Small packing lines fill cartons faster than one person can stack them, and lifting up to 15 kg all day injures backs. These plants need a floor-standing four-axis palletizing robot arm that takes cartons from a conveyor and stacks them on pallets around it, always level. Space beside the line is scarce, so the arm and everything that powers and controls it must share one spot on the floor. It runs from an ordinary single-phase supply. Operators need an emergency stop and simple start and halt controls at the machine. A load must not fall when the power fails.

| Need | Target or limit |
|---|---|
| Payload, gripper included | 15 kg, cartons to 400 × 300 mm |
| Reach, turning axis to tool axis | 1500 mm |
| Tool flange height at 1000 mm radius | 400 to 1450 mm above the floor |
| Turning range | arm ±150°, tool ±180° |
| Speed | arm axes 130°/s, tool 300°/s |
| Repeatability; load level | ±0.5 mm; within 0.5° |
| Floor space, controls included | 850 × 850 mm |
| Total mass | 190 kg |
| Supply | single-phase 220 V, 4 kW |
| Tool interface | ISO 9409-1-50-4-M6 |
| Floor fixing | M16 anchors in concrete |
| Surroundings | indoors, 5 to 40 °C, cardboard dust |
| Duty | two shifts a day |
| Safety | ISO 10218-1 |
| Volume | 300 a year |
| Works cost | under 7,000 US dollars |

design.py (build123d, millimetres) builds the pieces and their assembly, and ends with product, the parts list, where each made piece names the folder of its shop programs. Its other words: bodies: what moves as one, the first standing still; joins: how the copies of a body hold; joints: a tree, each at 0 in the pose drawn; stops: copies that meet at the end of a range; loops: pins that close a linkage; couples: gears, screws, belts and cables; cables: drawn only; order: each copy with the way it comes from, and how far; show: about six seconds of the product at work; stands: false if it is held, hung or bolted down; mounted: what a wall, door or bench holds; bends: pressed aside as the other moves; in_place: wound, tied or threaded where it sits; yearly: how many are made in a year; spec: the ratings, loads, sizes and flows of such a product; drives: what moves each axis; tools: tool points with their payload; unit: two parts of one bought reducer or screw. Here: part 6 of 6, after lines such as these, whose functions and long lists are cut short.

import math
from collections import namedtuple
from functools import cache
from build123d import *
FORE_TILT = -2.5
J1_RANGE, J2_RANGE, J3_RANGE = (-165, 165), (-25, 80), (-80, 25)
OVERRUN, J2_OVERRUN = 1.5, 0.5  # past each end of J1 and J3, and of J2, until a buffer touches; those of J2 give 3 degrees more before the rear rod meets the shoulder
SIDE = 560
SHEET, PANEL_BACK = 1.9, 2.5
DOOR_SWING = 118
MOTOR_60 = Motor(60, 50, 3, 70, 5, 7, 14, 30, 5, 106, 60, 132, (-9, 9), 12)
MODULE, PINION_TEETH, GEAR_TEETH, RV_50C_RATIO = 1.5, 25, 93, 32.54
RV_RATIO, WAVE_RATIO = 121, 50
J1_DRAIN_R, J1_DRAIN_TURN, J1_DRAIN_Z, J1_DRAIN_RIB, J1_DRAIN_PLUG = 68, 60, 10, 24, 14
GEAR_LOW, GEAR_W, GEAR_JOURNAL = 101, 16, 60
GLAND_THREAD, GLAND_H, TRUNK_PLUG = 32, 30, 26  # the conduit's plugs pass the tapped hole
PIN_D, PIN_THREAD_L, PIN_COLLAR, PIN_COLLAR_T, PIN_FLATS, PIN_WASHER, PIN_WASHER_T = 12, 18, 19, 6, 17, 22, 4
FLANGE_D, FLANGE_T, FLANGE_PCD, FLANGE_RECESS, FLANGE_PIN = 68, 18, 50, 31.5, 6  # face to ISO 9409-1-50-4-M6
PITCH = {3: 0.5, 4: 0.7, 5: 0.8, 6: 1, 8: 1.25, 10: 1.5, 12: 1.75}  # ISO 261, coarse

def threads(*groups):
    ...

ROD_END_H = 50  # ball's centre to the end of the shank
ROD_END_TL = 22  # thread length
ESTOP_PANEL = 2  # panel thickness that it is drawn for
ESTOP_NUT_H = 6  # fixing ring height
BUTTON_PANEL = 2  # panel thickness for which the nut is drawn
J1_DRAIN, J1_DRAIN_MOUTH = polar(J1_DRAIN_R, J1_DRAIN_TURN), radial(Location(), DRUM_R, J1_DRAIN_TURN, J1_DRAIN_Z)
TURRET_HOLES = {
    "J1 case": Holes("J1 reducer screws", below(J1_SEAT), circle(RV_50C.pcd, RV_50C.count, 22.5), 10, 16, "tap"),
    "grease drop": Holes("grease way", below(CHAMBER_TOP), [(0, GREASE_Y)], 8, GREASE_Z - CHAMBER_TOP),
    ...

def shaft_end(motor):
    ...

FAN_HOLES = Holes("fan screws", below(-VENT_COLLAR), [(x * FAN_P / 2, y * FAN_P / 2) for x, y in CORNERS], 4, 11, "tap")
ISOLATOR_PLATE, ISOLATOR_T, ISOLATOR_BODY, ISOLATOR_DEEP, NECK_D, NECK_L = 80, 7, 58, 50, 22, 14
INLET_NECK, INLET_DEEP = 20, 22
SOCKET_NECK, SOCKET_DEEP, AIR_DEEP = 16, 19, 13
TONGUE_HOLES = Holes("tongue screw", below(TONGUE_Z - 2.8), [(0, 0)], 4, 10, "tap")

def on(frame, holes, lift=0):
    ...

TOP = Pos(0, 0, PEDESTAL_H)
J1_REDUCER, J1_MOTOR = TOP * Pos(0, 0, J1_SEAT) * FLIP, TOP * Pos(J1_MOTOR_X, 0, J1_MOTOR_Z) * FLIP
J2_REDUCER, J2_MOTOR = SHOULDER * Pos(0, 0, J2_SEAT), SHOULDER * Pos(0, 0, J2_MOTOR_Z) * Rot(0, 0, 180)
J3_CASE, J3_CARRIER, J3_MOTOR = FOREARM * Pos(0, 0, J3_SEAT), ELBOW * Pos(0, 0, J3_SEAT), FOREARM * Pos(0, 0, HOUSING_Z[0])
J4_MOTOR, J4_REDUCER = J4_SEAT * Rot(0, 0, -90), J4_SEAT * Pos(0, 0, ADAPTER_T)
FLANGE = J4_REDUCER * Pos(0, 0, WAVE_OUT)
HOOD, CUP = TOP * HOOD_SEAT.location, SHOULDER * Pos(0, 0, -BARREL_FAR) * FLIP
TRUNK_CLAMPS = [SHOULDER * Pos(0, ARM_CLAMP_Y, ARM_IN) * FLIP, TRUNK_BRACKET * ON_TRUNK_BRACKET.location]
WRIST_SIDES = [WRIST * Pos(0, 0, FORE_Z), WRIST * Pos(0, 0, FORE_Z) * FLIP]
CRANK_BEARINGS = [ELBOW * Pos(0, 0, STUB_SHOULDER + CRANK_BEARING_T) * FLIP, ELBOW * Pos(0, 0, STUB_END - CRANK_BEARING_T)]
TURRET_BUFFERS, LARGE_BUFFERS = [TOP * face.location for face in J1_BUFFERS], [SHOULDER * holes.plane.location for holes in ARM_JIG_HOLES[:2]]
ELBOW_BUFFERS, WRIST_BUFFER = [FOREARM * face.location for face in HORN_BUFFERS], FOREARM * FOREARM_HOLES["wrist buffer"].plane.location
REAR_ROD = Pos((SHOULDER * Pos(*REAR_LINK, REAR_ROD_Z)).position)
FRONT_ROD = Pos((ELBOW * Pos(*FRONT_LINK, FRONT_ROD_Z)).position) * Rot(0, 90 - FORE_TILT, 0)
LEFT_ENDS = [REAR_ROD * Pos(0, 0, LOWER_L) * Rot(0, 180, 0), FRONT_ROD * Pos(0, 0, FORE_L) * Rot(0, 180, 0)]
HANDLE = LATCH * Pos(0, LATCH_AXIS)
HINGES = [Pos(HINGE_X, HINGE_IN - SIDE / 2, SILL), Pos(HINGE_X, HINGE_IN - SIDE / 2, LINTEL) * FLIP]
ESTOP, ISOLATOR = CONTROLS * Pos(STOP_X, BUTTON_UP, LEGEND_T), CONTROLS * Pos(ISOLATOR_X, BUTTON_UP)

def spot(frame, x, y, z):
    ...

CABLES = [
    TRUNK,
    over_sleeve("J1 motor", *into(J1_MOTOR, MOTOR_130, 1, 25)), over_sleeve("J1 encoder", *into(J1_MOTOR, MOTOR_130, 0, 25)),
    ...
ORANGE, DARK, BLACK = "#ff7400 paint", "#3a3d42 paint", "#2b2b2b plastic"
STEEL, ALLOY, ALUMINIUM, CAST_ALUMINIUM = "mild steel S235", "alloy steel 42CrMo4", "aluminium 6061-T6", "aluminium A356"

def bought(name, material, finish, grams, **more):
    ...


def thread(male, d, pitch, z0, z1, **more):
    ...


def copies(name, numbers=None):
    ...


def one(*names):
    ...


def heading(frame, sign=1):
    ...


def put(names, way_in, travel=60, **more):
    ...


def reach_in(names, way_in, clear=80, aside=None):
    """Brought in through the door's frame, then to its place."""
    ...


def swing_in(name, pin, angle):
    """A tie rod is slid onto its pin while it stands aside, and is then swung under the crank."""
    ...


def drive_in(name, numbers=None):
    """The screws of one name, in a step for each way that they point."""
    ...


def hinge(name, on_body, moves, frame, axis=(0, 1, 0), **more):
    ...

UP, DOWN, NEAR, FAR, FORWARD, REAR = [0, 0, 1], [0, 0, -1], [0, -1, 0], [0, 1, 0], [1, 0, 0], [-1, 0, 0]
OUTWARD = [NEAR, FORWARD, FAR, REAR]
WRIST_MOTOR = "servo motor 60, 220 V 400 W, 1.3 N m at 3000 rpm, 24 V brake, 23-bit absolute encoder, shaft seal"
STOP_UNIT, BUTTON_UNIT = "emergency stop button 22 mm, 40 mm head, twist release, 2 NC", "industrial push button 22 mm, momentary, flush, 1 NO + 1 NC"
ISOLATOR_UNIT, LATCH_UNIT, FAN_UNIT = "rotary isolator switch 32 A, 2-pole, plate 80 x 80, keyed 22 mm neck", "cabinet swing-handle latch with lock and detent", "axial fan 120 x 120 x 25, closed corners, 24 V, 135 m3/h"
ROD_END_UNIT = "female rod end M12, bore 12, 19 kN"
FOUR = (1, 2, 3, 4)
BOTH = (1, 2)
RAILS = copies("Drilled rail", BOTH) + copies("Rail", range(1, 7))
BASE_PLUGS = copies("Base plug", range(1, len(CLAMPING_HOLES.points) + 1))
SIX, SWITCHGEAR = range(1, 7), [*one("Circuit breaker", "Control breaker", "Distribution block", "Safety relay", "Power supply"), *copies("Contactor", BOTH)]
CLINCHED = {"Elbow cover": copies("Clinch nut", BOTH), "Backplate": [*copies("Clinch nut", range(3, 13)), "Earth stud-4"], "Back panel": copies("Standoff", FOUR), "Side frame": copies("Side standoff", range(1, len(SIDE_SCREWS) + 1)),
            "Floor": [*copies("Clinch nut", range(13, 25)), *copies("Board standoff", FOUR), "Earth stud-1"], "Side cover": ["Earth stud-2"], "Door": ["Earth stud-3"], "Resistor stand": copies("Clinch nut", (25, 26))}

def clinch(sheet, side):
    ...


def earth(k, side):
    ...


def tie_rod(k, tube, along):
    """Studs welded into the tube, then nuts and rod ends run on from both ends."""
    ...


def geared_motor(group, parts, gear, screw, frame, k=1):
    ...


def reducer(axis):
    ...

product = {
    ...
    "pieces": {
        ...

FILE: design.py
        "Wrist motor rotor": bought(WRIST_MOTOR, "steel and magnets", "bright steel", 380, threads=threads(shaft_end(MOTOR_60))),
        "Gear bearing outer ring": bought("ball bearing 6812 C3, 60 x 78 x 10", "bearing steel 100Cr6", "ground steel", 48),
        "Gear bearing inner ring": bought("ball bearing 6812 C3, 60 x 78 x 10", "bearing steel 100Cr6", "ground steel", 55),
        "Wave spring": bought("wave spring for a 78 mm bearing seat, 70 x 77.5 x 0.8, free height 5, 65 N at 2", "spring steel", "blackened steel", 5, flexible=True),
        "Crank bearing cup": bought("taper roller bearing 32005, 25 x 47 x 15", "bearing steel 100Cr6", "ground steel", 36),
        "Crank bearing cone": bought("taper roller bearing 32005, 25 x 47 x 15", "bearing steel 100Cr6", "ground steel", 74),
        "Wrist bearing cup": bought("taper roller bearing 30202, 15 x 35 x 11.75", "bearing steel 100Cr6", "ground steel", 19),
        "Wrist bearing cone": bought("taper roller bearing 30202, 15 x 35 x 11.75", "bearing steel 100Cr6", "ground steel", 34),
        "Circlip": bought("internal circlip DIN472 47", "spring steel", "blackened steel", 7, flexible=True),
        "Tube seal": bought("rotary shaft seal 45 x 62 x 8, type A, nbr", "rubber", "black rubber", 25),
        "Grease plug": bought("screw plug DIN908 M12x1.5, steel, hexagon socket 6", STEEL, "blackened steel", 13, threads=thread(True, 12, 1.5, -2.25, -12)),
        "Taper plug": bought("taper screw plug DIN906 M10x1", STEEL, "blackened steel", 4, threads=thread(True, 10, 1, 0, -8)),
        "Drain plug": bought("taper screw plug DIN906 M14x1.5", STEEL, "blackened steel", 8, threads=thread(True, J1_DRAIN_PLUG, 1.5, 0, -8)),
        "Rod end ball": bought(ROD_END_UNIT, "bearing steel", "chrome", 26),
        "Right-hand rod end": bought(ROD_END_UNIT, "zinc steel", ORANGE, 81, threads=thread(False, PIN_D, PITCH[PIN_D], -ROD_END_H, ROD_END_TL - ROD_END_H)),
        "Left-hand rod end": bought(ROD_END_UNIT, "zinc steel", ORANGE, 81, threads=thread(False, PIN_D, PITCH[PIN_D], -ROD_END_H, ROD_END_TL - ROD_END_H, hand="left")),
        "Conduit gland": bought("split cable gland M32 x 1.5 for 17 mm cable with its plug on", "PA6", BLACK, 32, threads=thread(True, GLAND_THREAD, 1.5, 0, -9)),
        "Grommet": bought("split rubber grommet, hole 18, cable 6", "rubber", "black rubber", 2),
        "Harness junction": bought("moulded harness junction, one hybrid cable to five keyed leads and an air hose", "PA6", BLACK, 140),
        "Lifting eye": bought("eye bolt DIN580 M10, 230 kg, steel C15E, zinc-plated", "forged steel C15E", "zinc steel", 93, threads=thread(True, 10, 1.5, -17, 0)),
        "Door washer": bought("nylon washer 8.4 x 16 x 2", "PA6", BLACK, 0.3),
        "Door pivot": bought("steel spacer sleeve 5.2 x 7 x 4", "steel", "zinc steel", 0.5),
        "Latch housing": bought(LATCH_UNIT, "PA6", "#55575a plastic", 40),
        "Latch handle": bought(LATCH_UNIT, "zinc", "#6a6c6f paint", 45, threads=threads(TONGUE_HOLES)),
        "Latch tongue": bought("latch tongue 42 mm, square drive 7", "steel", "zinc steel", 18),
        "Vent": bought("snap-in louvred filter vent 150 x 150, cut-out 125", "ABS", "#c4c4c4 plastic", 170, threads=threads(FAN_HOLES)),
        "Fan frame": bought(FAN_UNIT, "PBT", "black plastic", 101.5),
        "Fan rotor": bought(FAN_UNIT, "PBT", "dark grey plastic", 70),
        "Isolator plate": bought(ISOLATOR_UNIT, "ABS", "#b9b9b9 plastic", 45, threads=thread(True, NECK_D, 1.5, 0, -NECK_L)),
        "Isolator knob": bought(ISOLATOR_UNIT, "PA6", "#c4c4c4 plastic", 25),
        "Isolator contacts": bought(ISOLATOR_UNIT, "PA6", BLACK, 170, threads=thread(False, NECK_D, 1.5, -SHEET, -NECK_L - 1)),
        "Stop legend": bought("emergency stop legend disc 60 mm", "PVC", "#d8c820 plastic", 2),
        "Emergency stop body": bought(STOP_UNIT, "PA6", "#d8c820 plastic", 14, threads=thread(True, 22, 1.5, -13, -0.5)),
        "Emergency stop head": bought(STOP_UNIT, "PA6", "#d00a10 plastic", 14),
        "Emergency stop nut": bought(STOP_UNIT, "PA6", "grey plastic", 4, threads=thread(False, 22, 1.5, -ESTOP_PANEL - ESTOP_NUT_H, -ESTOP_PANEL)),
        "Emergency stop contacts": bought(STOP_UNIT, "PA6", "grey plastic", 28),
        "Button barrel": bought(BUTTON_UNIT, "PA66", "#55575a plastic", 12, threads=thread(True, 22, 1.5, -1, -14)),
        "Start button": bought(BUTTON_UNIT, "PC", "#08c818 plastic", 2.5),
        "Halt button": bought(BUTTON_UNIT, "PC", "#c00a10 plastic", 2.5),
        "Button nut": bought(BUTTON_UNIT, "PA66", "grey plastic", 3, threads=thread(False, 22, 1.5, -BUTTON_PANEL, -BUTTON_PANEL - 5)),
        "Button contacts": bought(BUTTON_UNIT, "PA66", "grey plastic", 30),
        "Mains inlet": bought("circular mains inlet, 3-pole, 250 V 25 A, M20 x 1.5", "PA6", BLACK, 35, threads=thread(True, INLET_NECK, 1.5, 0, -10)),
        "Inlet nut": bought("hex lock nut M20x1.5, 24 across flats, 3 high", "brass", "nickel", 5, threads=thread(False, INLET_NECK, 1.5, 0, 3)),
        "Signal socket": bought("circular socket M12 A, 17-pole, 30 V 1.5 A, front mount M16 x 1.5", "brass", "nickel", 21, threads=thread(True, SOCKET_NECK, 1.5, 0, -15)),
        "Socket nut": bought("hex lock nut M16x1.5, 19 across flats, 3 high", "brass", "nickel", 3, threads=thread(False, SOCKET_NECK, 1.5, 0, 3)),
        "Air coupling": bought("bulkhead push-in coupling for 6 mm hose, M16 x 1.5, 10 bar", "brass", "nickel", 28, threads=thread(True, SOCKET_NECK, 1.5, 0, -AIR_DEEP)),
        "DIN rail": bought("DIN rail 35 x 7.5", "steel", "zinc steel", 130),
        "Large servo drive": bought("servo drive 220 V 10 A, 30 A peak, fieldbus, 24 V control supply, STO, dynamic brake, DC link terminals, chopper", "PC and aluminium", "#1d2233 plastic", 1500),
        "Small servo drive": bought("servo drive 220 V 6.6 A, 18 A peak, fieldbus, 24 V control supply, STO, dynamic brake, DC link terminals", "PC and aluminium", "#1d2233 plastic", 1000),
        "Controller": bought("four-axis robot controller 24 V 20 W, fieldbus master", "steel", "grey paint", 900),
        "Circuit breaker": bought("circuit breaker, 2-pole, C20, 230 V", "PA6", "white plastic", 220),
        "Control breaker": bought("circuit breaker, 1-pole and neutral, C4, 230 V", "PA6", "white plastic", 110),
        "Contactor": bought("contactor 3-pole 25 A, coil 24 V DC, with mirror contact", "PA6", "grey plastic", 370),
        "Distribution block": bought("distribution terminal block, L N PE, 32 A", "PA6", "grey plastic", 140),
        "Safety relay": bought("configurable safety relay 24 V, PL e, 16 inputs, 6 outputs with off-delay, monitored reset", "PA6", "yellow plastic", 320),
        "Power supply": bought("rail power supply 230 V to 24 V 240 W, 10 A", "aluminium", "aluminium", 620),
        "Mains filter": bought("mains filter 250 V 20 A", "steel", "zinc steel", 380),
        "Braking resistor": bought("braking resistor 20 ohm 600 W in a finned tunnel heat sink 120 x 120 x 70, 0.25 K/W with fan, with thermal cut-out", "aluminium", "aluminium", 1100),
        "Harness socket": bought("harness socket block with keyed plugs, 16 A, and an air port", "PA6", BLACK, 300),
        "Encoder battery box": bought("encoder battery box with lid, 3.6 V", "ABS", BLACK, 70),
        "IO module": bought("I/O module 24 V, 22 inputs, 10 outputs", "PC", "green plastic", 240),
        "Earth bar": bought("earth bar, brass, eleven screw terminals, 6 mm2", "brass", "brass", 130),
        "Earth lug": bought("ring terminal M4, 4 mm2", "copper", "tin", 2)},
    "bodies": {
        "frame": one("Top plate"),
        "door": [*one("Door", "Latch housing"), "Earth stud-3", "Toothed washer-3", "Earth lug-3", "Earth nut-3"],
        "isolator": one("Isolator knob"),
        "latch": one("Latch handle", "Latch tongue", "Tongue screw"),
        "turret": [*one("Turret", "J1 reducer case", "J1 O-ring", "Gear bearing outer ring", "Wave spring", "Tube seal", "Cable sleeve", "Grease plug", "Taper plug", "J2 reducer case", "J2 O-ring", "Hood", "Motor cup", "Cable cover", "Conduit gland",
                        "Rod bracket", "Bracket dowel", "Rod pin", "Pin washer", "Pin screw", "Rod end ball"), *[c for name in ("Large motor", "Large motor O-ring", "Turret buffer") for c in copies(name, BOTH)],
                   *[c for name in ("J1 case", "J1 motor", "J2 motor", "J2 case", "Hood", "Motor cup", "Cable cover", "Bracket", "Stay") for c in copies(f"{name} screw")]],
        "centre gear": [*one("J1 centre gear"), *copies("Gear bearing inner ring", BOTH)],
        "J1 rotor": one("Large motor rotor", "J1 pinion", "Pinion screw"),
        "J2 rotor": ["Large motor rotor-2", *one("J2 input gear", "J2 gear screw")],
        "lower arm": [*one("Lower arm", "J2 reducer carrier", "J3 reducer carrier", "Stub shaft", "End washer", "Stub screw", "Crank shim", "Sealing disc", "Arm grommet", "Trunk clamp", "J2 dowel", "J3 dowel"), *copies("Taper plug", (2, 3)),
                      *[c for name in ("Crank bearing cone", "Drain O-ring", "Large buffer", "Trunk clamp screw") for c in copies(name, BOTH)], *[c for axis in ("J2", "J3") for part in ("screw", "washer") for c in copies(f"{axis} carrier {part}", SIX)]],
        "forearm": [*one("Forearm", "J3 reducer case", "J3 O-ring", "Elbow motor", "Elbow motor O-ring", "Elbow cover", "Wrist cover", "Harness junction", "Wrist shaft", "Small buffer", "Trunk bracket"), "Taper plug-4", "Signal socket-5", "Air coupling-2", *copies("Socket nut", (6, 7)),
                    "Trunk clamp-2", *copies("Trunk clamp screw", (3, 4)), *copies("Elbow buffer", (1, 2, 3)),
                    *[c for name in ("Grommet", "Clinch nut", "Wrist bearing cone", "Trunk clamp nut") for c in copies(name, BOTH)], *[c for name in ("J3 case", "J3 motor", "Forearm cover", "Trunk bracket", "Junction") for c in copies(f"{name} screw")]],
        "J3 rotor": one("Elbow motor rotor", "J3 input gear", "J3 gear screw"),
        "crank": [*one("Bell crank", "Circlip", "Crank cap"), *[c for name in ("Crank bearing cup", "Rod spacer", "Shoulder screw") for c in copies(name, BOTH)], *copies("Crank cap screw"), *copies("Rod end ball", (2, 3))],
        **{body: [f"{tube} rod tube-1", *[f"{hand}-hand {part}-{k}" for hand in ("Right", "Left") for part in ("stud", "lock nut", "rod end")]] for k, body, tube in ((1, "rear rod", "Rear"), (2, "front rod", "Front"))},
        "wrist": [*one("Wrist housing", "Motor adapter", "Adapter dowel", "Adapter diamond pin", "Wrist motor", "J4 reducer housing", "Lead clamp"), *[f"{name}-2" for name in ("Rod pin", "Pin washer", "Pin screw")], "Rod end ball-4",
                  *[c for name in ("Wrist bearing cup", "Wrist seal", "Wrist shim", "Wrist cap") for c in copies(name, BOTH)], *[c for name in ("Wrist cap", "J4 reducer", "J4 motor", "Lead clamp") for c in copies(f"{name} screw")]],
        "J4 rotor": one("Wrist motor rotor", "Wave generator", "Generator screw"),
        "flange": [*one("Tool flange", "J4 reducer output", "Flange dowel"), *copies("Flange screw"), *copies("Rim screw")]},
    "joins": [  # the frame is MAG welded; floor, panels, frames and top plate are stitched, and their seams sealed before coating; the rods are TIG welded
        *[[f"Leg-{k}", other, "weld"] for k in FOUR for other in (f"Foot plate-{k}", "Top plate-1", f"Gusset-{2 * k - 1}", f"Gusset-{2 * k}")],
        *[[f"Gusset-{k}", f"Foot plate-{(k + 1) // 2}", "weld"] for k in range(1, 9)],
        *[[rail, f"Leg-{(k // 2 + side) % 4 + 1}", "weld"] for k, rail in enumerate(RAILS) for side in (0, 1)],
        *[[("Floor-1", "Top plate-1")[k % 2], rail, "weld"] for k, rail in enumerate(RAILS)],
        *[[sheet, other, "weld"] for k, sheet in enumerate(one("Door frame", "Side frame", "Back panel", "Control panel")) for other in RAILS[2 * k:2 * k + 2]],
        *[[sheet, f"Leg-{k + side}", "weld"] for k, sheet in enumerate(one("Door frame", "Side frame")) for side in BOTH],
        ["Door catch-1", "Door frame-1", "weld"], ["Clamp plate-1", RAILS[3], "weld"], ["Door seal-1", "Door frame-1", "glue"], ["Hinge seal-1", "Leg-2", "glue"], ["Side seal-1", "Side frame-1", "glue"],
        *[[f"{hand}-hand stud-{k}", f"{tube} rod tube-1", "weld"] for k, tube in ((1, "Rear"), (2, "Front")) for hand in ("Right", "Left")],
        *[[c, f"{sheet}-1", "press"] for sheet, clinched in CLINCHED.items() for c in clinched],  # pressed in, they clinch the sheet
        *[[f"Rivet nut-{k}", f"Drilled rail-{k}", "crimp"] for k in BOTH],  # each folds behind the wall
        *[[c, "Cable tube-1", "press"] for c in copies("Tube bush", BOTH)],
        *[[c, "Control panel-1", "press"] for c in copies("Panel plug", FOUR)],
        ["Earth stud-5", "Back panel-1", "press"], ["Flange dowel-1", "Tool flange-1", "press"],
        *[[c, "Control panel-1", "snap"] for c in copies("Vent", BOTH)],
        ["Latch housing-1", "Door-1", "snap"],
        *[[c, "DIN rail-1", "snap"] for c in SWITCHGEAR],
        *[[c, "Base-1", "press"] for c in one("Base dowel", "Base diamond pin") + BASE_PLUGS],
        *[[c, "Lower arm-1", "press"] for c in one("J2 dowel", "J3 dowel")],
        *[[c, "Wrist housing-1", "press"] for c in one("Adapter dowel", "Adapter diamond pin") + copies("Wrist seal", BOTH)],
        *[[c, "Turret-1", "press"] for c in one("Bracket dowel", "Tube seal", "Cable sleeve")],
        *[[c, "J1 centre gear-1", "press"] for c in copies("Gear bearing inner ring", BOTH)],
        ["Stub shaft-1", "Lower arm-1", "press"], ["Wrist shaft-1", "Forearm-1", "press"],
        *[[f"Crank bearing {ring}-{k}", other, "press"] for k in BOTH for ring, other in (("cup", "Bell crank-1"), ("cone", "Stub shaft-1"))],
        *[[c, "Wrist shaft-1", "press"] for c in copies("Wrist bearing cone", BOTH)]],
    "joints": [
        hinge("J1", "frame", "turret", TOP, UP, range=J1_RANGE),
        hinge("J2", "turret", "lower arm", J2_REDUCER, range=J2_RANGE),
        hinge("J3", "lower arm", "forearm", J3_CASE, range=[end + FORE_TILT for end in J3_RANGE], after={"J2": 55}),  # within this range the controller also keeps the forearm between 25 degrees up and 85 down, 3 short of the crank and 2 short of the wrist
        hinge("wrist pivot", "forearm", "wrist", WRIST_SIDES[0]),
        hinge("J4", "wrist", "flange", FLANGE, UP, range=[-360, 360]),
        hinge("crank pivot", "lower arm", "crank", CRANK_BEARINGS[0]),
        hinge("rear rod foot", "turret", "rear rod", REAR_ROD),  # all four rod ends are ball joints that work as hinges
        hinge("front rod root", "crank", "front rod", FRONT_ROD),
        hinge("centre gear", "turret", "centre gear", TOP * Pos(0, 0, GEAR_LOW), UP),
        hinge("J1 rotor", "turret", "J1 rotor", J1_MOTOR, UP),
        hinge("J2 rotor", "turret", "J2 rotor", J2_MOTOR),
        hinge("J3 rotor", "forearm", "J3 rotor", J3_MOTOR),
        hinge("J4 rotor", "wrist", "J4 rotor", J4_MOTOR, UP),
        hinge("door", "frame", "door", HINGES[0], UP, range=[0, DOOR_SWING], after={"latch": 90}),
        hinge("isolator", "frame", "isolator", ISOLATOR, FORWARD, range=[0, 90], holds_by=one("Isolator knob", "Isolator plate")),
        hinge("latch", "door", "latch", HANDLE, range=[0, 90], holds_by=one("Latch handle", "Latch housing"))],
    "stops": [
        {"joint": "J1", "at": J1_RANGE[0] - OVERRUN, "between": ["Turret buffer-1", "Stop bar-1"]}, {"joint": "J1", "at": J1_RANGE[1] + OVERRUN, "between": ["Turret buffer-2", "Stop bar-1"]},
        {"joint": "J2", "at": J2_RANGE[0] - J2_OVERRUN, "between": ["Large buffer-1", "Turret-1"]}, {"joint": "J2", "at": J2_RANGE[1] + J2_OVERRUN, "between": ["Large buffer-2", "Turret-1"]},
        {"joint": "J3", "at": J3_RANGE[0] + FORE_TILT - OVERRUN, "between": ["Elbow buffer-1", "Lower arm-1"]}, {"joint": "J3", "at": J3_RANGE[1] + FORE_TILT + OVERRUN, "between": ["Elbow buffer-2", "Lower arm-1"]},
        {"joint": "door", "at": DOOR_SWING, "between": ["Door-1", "Leg-2"]}],  # shut, the door lies between its seal and its latch
    "bends": [["Door seal-1", "Door-1"]],  # the door's rim presses the foam aside as it shuts
    "loops": [{"between": ["rear rod", "crank"], "at": LEFT_ENDS[0].position, "axis": FAR}, {"between": ["front rod", "wrist"], "at": LEFT_ENDS[1].position, "axis": FAR}],
    "couples": [
        {"follows": "centre gear", "drive": "J1", "ratio": -RV_50C_RATIO, "between": one("J1 centre gear", "J1 reducer carrier"), "unit": True},
        {"follows": "J1 rotor", "drive": "centre gear", "ratio": -GEAR_TEETH / PINION_TEETH, "between": one("J1 pinion", "J1 centre gear")},
        {"follows": "J2 rotor", "drive": "J2", "ratio": RV_RATIO, "between": one("J2 input gear", "J2 reducer carrier"), "unit": True},
        {"follows": "J3 rotor", "drive": "J3", "ratio": -RV_RATIO, "between": one("J3 input gear", "J3 reducer carrier"), "unit": True},
        {"follows": "J4 rotor", "drive": "J4", "ratio": -WAVE_RATIO, "between": one("Wave generator", "J4 reducer output"), "unit": True}],
    "drives": [  # the lesser of the reducer's rating and what the motor gives at 80 per cent efficiency; J2 holds 370 N m at full reach and takes 290 more to speed up
        {"joint": "J1", "by": ["Large motor-1", "Large motor rotor-1"], "rated": 460, "peak": 1225, "speed": 148, "brake": True},
        {"joint": "J2", "by": ["Large motor-2", "Large motor rotor-2"], "rated": 412, "peak": 1029, "speed": 148, "brake": True},
        {"joint": "J3", "by": one("Elbow motor", "Elbow motor rotor"), "rated": 167, "peak": 412, "speed": 148, "brake": True},
        {"joint": "J4", "by": one("Wrist motor", "Wrist motor rotor"), "rated": 25, "peak": 56, "speed": 360, "brake": True}],
    "tools": [{"on": "Tool flange-1", "at": spot(FLANGE, 0, 0, FLANGE_T), "payload_kg": 15}],
    "cables": CABLES,
    "stands": False,
    "mounted": copies("Foot plate", FOUR),  # by four M16 anchors, which belong to the floor
    "order": [
        {"put": copies("Foot plate", FOUR)}, put(copies("Leg", FOUR), UP), put(copies("Gusset", range(1, 9)), UP, 100),
        *[put(RAILS[2 * k:2 * k + 2], side) for k, side in enumerate(OUTWARD)],
        {"group": "floor", "steps": clinch("Floor", DOWN)}, put(["@floor"], UP, 400), put(one("Control panel"), REAR),
        {"group": "door frame", "steps": [{"put": one("Door frame")}, put(one("Door catch"), FAR, 10)]}, put(["@door frame"], NEAR), {"group": "side frame", "steps": clinch("Side frame", REAR)}, put(["@side frame"], FORWARD), put(one("Clamp plate"), DOWN, 20),
        {"group": "back", "steps": [*clinch("Back panel", FAR), put(["Earth stud-5"], NEAR, 15)]}, put(["@back"], FAR), put(one("Top plate"), UP),
        put(one("Rivet nut"), UP, 20), put(["Rivet nut-2"], DOWN, 20), put(copies("Lifting eye", FOUR), UP, 25), put(copies("Panel plug", FOUR), REAR, 10), *earth(5, FAR),
        {"group": "foot of the arm", "steps": [
            {"put": one("Turret")}, put(one("Tube seal"), DOWN, 90), put(one("Wave spring"), DOWN, 80), put(one("Bracket dowel"), NEAR, 20), put(one("Grease plug"), NEAR, 20), put(one("Taper plug"), heading(on(TOP, TURRET_HOLES["J2 plug"])[0]), 15),
            *[put([f"Turret buffer-{k}"], heading(TURRET_BUFFERS[k - 1]), 10) for k in BOTH],
            {"group": "centre gear", "steps": [{"put": one("J1 centre gear")}, *[put([f"Gear bearing {ring} ring-{k}" for ring in ("inner", "outer")], side, 15) for k, side in zip(BOTH, (UP, DOWN))]]}, put(["@centre gear"], DOWN, 80),
            reducer("J1"), put(["@J1 reducer"], DOWN), *drive_in("J1 case screw"),
            {"group": "base", "steps": [{"put": one("Base")}, put([*BASE_PLUGS, "Carrier O-ring-1", "Drain O-ring-3"], UP, 10), put(one("Drain plug"), heading(J1_DRAIN_MOUTH.location), 15)]},
            put(["@base"], DOWN, 150), *drive_in("J1 carrier screw"),
            {"group": "tube", "steps": [{"put": one("Cable tube")}, {"put": one("Tube O-ring"), "in_place": "opened"}, put(one("Tube bush"), UP, 15), put(["Tube bush-2"], DOWN, 15)]},
            put(["@tube"], DOWN, 170), *drive_in("Cable tube screw"), put(one("Base dowel", "Base diamond pin"), DOWN, 20), put(["Toothed washer-6"], DOWN, 10), put(["Earth lug-6"], DOWN, 10), *drive_in("Earth screw")]},
        put(["@foot of the arm"], UP, 40), reach_in(copies("Base screw"), DOWN, 110), reach_in(one("Stop bar"), DOWN, 230), reach_in(copies("Stop bar screw"), DOWN, 110),
        put(one("Cable sleeve"), UP, 25),  # the harness is pulled through the tube first
        geared_motor("J1 motor", one("Large motor", "Large motor rotor"), "J1 pinion", "Pinion screw", J1_MOTOR), put(one("Large motor O-ring"), UP, 10), put(["@J1 motor"], UP, 320), *drive_in("J1 motor screw"),
        reducer("J2"), put(["@J2 reducer"], NEAR), *drive_in("J2 case screw"),
        geared_motor("J2 motor", ["Large motor-2", "Large motor rotor-2"], "J2 input gear", "J2 gear screw", J2_MOTOR), put(["Large motor O-ring-2"], FAR, 10), put(["@J2 motor"], FAR, 240), *drive_in("J2 motor screw"),
        put(one("Rod bracket"), NEAR), *drive_in("Bracket screw"), *drive_in("Stay screw"), put(one("Rod pin"), NEAR, 25),
        {"group": "lower arm", "steps": [
            {"put": one("Lower arm")}, put(one("Stub shaft"), FAR, 100), put(one("Sealing disc"), NEAR, 40), put(one("Crank bearing cone"), NEAR, 40), put(copies("Taper plug", (2, 3)), NEAR, 50),
            put([*one("J2 dowel", "J3 dowel"), *copies("Drain O-ring", BOTH)], FAR, 55), put(one("Arm grommet"), FAR, 15), *[put([f"Large buffer-{k}"], heading(LARGE_BUFFERS[k - 1]), 13) for k in BOTH]]},
        put(["@lower arm"], NEAR, 80), put(copies("J2 carrier washer", SIX), NEAR, 20), *drive_in("J2 carrier screw"),
        {"group": "forearm", "steps": [  # the wrist is pressed on at the bench
            {"put": one("Forearm")}, put(one("Small buffer"), heading(WRIST_BUFFER), 10), *[put([f"Elbow buffer-{k + 1}"], heading(at), 10) for k, at in enumerate(ELBOW_BUFFERS)], put(one("Wrist housing"), FORWARD, 100), put(one("Wrist shaft"), NEAR, 110),
            *[step for k, side in ((1, NEAR), (2, FAR)) for step in (put([f"Wrist seal-{k}"], side, 35), *[put([f"Wrist {part}-{k}"], side, 25) for part in ("bearing cone", "bearing cup", "shim", "cap")])], *drive_in("Wrist cap screw"),
            put(one("Adapter dowel", "Adapter diamond pin"), DOWN, 15), put(one("Motor adapter"), DOWN, 20),
            {"group": "J4 reducer", "steps": [{"put": one("J4 reducer housing", "J4 reducer output")}, *drive_in("Rim screw")]}, put(["@J4 reducer"], DOWN, 20), *drive_in("J4 reducer screw"),
            geared_motor("J4 motor", one("Wrist motor", "Wrist motor rotor"), "Wave generator", "Generator screw", J4_MOTOR), put(["@J4 motor"], UP, 200), *drive_in("J4 motor screw"),
            {"group": "flange", "steps": [{"put": one("Tool flange")}, put(one("Flange dowel"), UP, 10)]}, put(["@flange"], DOWN, 20), *drive_in("Flange screw"), put(["Rod pin-2"], NEAR, 25),
            put(["Taper plug-4"], REAR, 15), reducer("J3"), put(["@J3 reducer"], NEAR), *drive_in("J3 case screw"),
            geared_motor("J3 motor", one("Elbow motor", "Elbow motor rotor"), "J3 input gear", "J3 gear screw", J3_MOTOR), put(one("Elbow motor O-ring"), FAR, 10), put(["@J3 motor"], FAR, 80), *drive_in("J3 motor screw")]},
        put(["@forearm"], FAR), put(copies("J3 carrier washer", SIX), NEAR, 20), *drive_in("J3 carrier screw"),
        {"group": "crank", "steps": [{"put": one("Bell crank")}, {"put": one("Circlip"), "in_place": "opened"}, put(one("Crank bearing cup"), FAR, 25), put(["Crank bearing cup-2"], NEAR, 30)]},  # the circlip is squeezed to go in
        put(["@crank"], NEAR, 60), put(["Crank bearing cone-2"], NEAR, 30), put(one("Crank shim"), NEAR, 10), put(one("End washer"), NEAR, 15), *drive_in("Stub screw"), put(one("Crank cap"), NEAR, 15), *drive_in("Crank cap screw"),
        tie_rod(1, "Rear rod tube", UP), swing_in("@Rear rod tube", REAR_ROD, -10), put(one("Rod spacer"), REAR, 30), put(one("Shoulder screw"), FAR, 50),
        tie_rod(2, "Front rod tube", heading(FRONT_ROD)), swing_in("@Front rod tube", LEFT_ENDS[1], 10), put(["Rod spacer-2"], UP, 30), put(["Shoulder screw-2"], FAR, 50),
        put(copies("Pin washer", BOTH), NEAR, 10), *drive_in("Pin screw"),
        # The harness is laid from the forearm down. Its plugs pass the covers' holes, and the split gland, grommets and clamps close round it; the reducers are greased and the turret is shut.
        {"group": "elbow cover", "steps": clinch("Elbow cover", NEAR)}, put(["@elbow cover"], FAR), *drive_in("Forearm cover screw", BOTH), put(one("Harness junction"), FAR), *drive_in("Junction screw"),

        put(one("Trunk bracket"), FAR, 30), *drive_in("Trunk bracket screw"), *[put([f"Trunk clamp-{k}"], heading(TRUNK_CLAMPS[k - 1]), 20) for k in BOTH], *drive_in("Trunk clamp screw"), put(copies("Trunk clamp nut", BOTH), heading(TRUNK_CLAMPS[1], -1), 12),
        {"group": "wrist cover", "steps": [{"put": one("Wrist cover")}, put(["Signal socket-5", "Air coupling-2"], FAR, 25), put(copies("Socket nut", (6, 7)), NEAR, 25)]},
        put(["@wrist cover"], FAR), *drive_in("Forearm cover screw", range(3, 7)), put(copies("Grommet", BOTH), FAR, 15), put(one("Lead clamp"), FAR, 15), *drive_in("Lead clamp screw"),
        put(one("Cable cover"), NEAR), *drive_in("Cable cover screw"), put(one("Conduit gland"), NEAR, 15),
        put(one("Motor cup"), FAR, 90), *drive_in("Motor cup screw"), put(one("Hood"), heading(HOOD), 160), *drive_in("Hood screw"),
        put(copies("Vent", BOTH), REAR, 30), *[reach_in([f"Fan frame-{k}", f"Fan rotor-{k}"], FORWARD) for k in BOTH], reach_in(copies("Fan screw"), FORWARD),
        put(one("Isolator plate", "Isolator knob"), REAR, 20), reach_in(one("Isolator contacts"), FORWARD, aside=[0, 0, -30]),
        put(one("Stop legend"), REAR, 10), put(one("Emergency stop body", "Emergency stop head"), REAR, 20), reach_in(one("Emergency stop nut"), FORWARD), reach_in(one("Emergency stop contacts"), FORWARD),
        put(one("Button barrel", "Start button"), REAR, 25), put(["Button barrel-2", "Halt button-1"], REAR, 25), reach_in(copies("Button nut", BOTH), FORWARD), reach_in(copies("Button contacts", BOTH), FORWARD),
        reach_in(one("Harness socket"), DOWN, aside=[-40, 0, 0]), reach_in(copies("Socket screw"), DOWN),
        *[reach_in(one(name), UP, 30) for name in ("Toothed washer", "Earth lug", "Earth nut", "Brake relay board")], reach_in(copies("Board screw"), UP),
        {"group": "backplate", "steps": [*clinch("Backplate", FAR), *earth(4, NEAR), put([*copies("Large servo drive", (1, 2, 3)), *one("Small servo drive", "Controller")], NEAR, 20), *drive_in("Drive screw")]},
        put(["@backplate"], NEAR, 580), put(copies("Backplate screw"), NEAR, SIDE), reach_in(one("Loop clamp"), REAR), reach_in(copies("Loop clamp screw"), REAR),
        {"group": "resistor", "steps": [*clinch("Resistor stand", DOWN), put(one("Braking resistor"), UP, 10), *drive_in("Resistor screw")]}, reach_in(["@resistor"], UP, 25, [40, 0, 0]), reach_in(copies("Stand screw"), UP, 30, [60, 0, 0]),
        reach_in(one("Mains filter", "Earth bar", "Encoder battery box", "IO module"), UP, 30, [30, 0, 0]), reach_in(copies("Floor screw"), UP),
        reach_in(one("DIN rail"), UP, 30, [-20, 0, 0]), reach_in(copies("Rail screw"), UP), reach_in(SWITCHGEAR, UP, 30, [-10, 0, 0]), put(one("Door seal"), NEAR, 40), put(one("Hinge seal"), NEAR, 40),
        {"group": "door", "steps": [*clinch("Door", DOWN), *earth(3, UP), put(one("Latch housing", "Latch handle"), NEAR, 40)]}, put(one("Door washer"), UP, 10), put(["@door"], NEAR),
        *[{"put": [name], "path": [[0, 0, rise], [-40, 0, 0], [0, 80, 0], [SIDE, 0, 0]]} for name, rise in (("Door pivot-1", 160), ("Door pivot-2", -160), ("Door pivot screw-1", 160), ("Door pivot screw-2", -160))],
        *[{"put": one(name), "path": [[0, 50, 0], [SIDE, 0, 0]]} for name in ("Latch tongue", "Tongue screw")],
        {"group": "side", "steps": [
            *clinch("Side cover", FORWARD), *earth(2, REAR), put([*one("Mains inlet", "Air coupling"), *copies("Signal socket", FOUR)], FORWARD, 35),
            put([*one("Inlet nut"), *copies("Socket nut", range(1, 6))], REAR, 35)]},
        put(one("Side seal"), FORWARD, 20), put(["@side"], FORWARD), *drive_in("Side cover screw")],
    "show": [
        {"move": {"J1": -50, "J2": 70, "J3": -40}, "seconds": 1.3},
        {"move": {"J2": 10, "J3": -15}, "seconds": 0.8},
        {"move": {"J1": 120, "J4": 180}, "seconds": 1.8},
        {"move": {"J2": 40, "J3": 20}, "seconds": 0.9},
        {"move": {"J2": 0, "J3": -10}, "seconds": 0.7},
        {"move": {"J1": 0, "J3": 0, "J4": 0}, "seconds": 1.3}],
    "spec": {"grams": 190000, "volts": 220, "watts": 4000, "mates": [["Tool flange-1", "PCD 50"]]}}
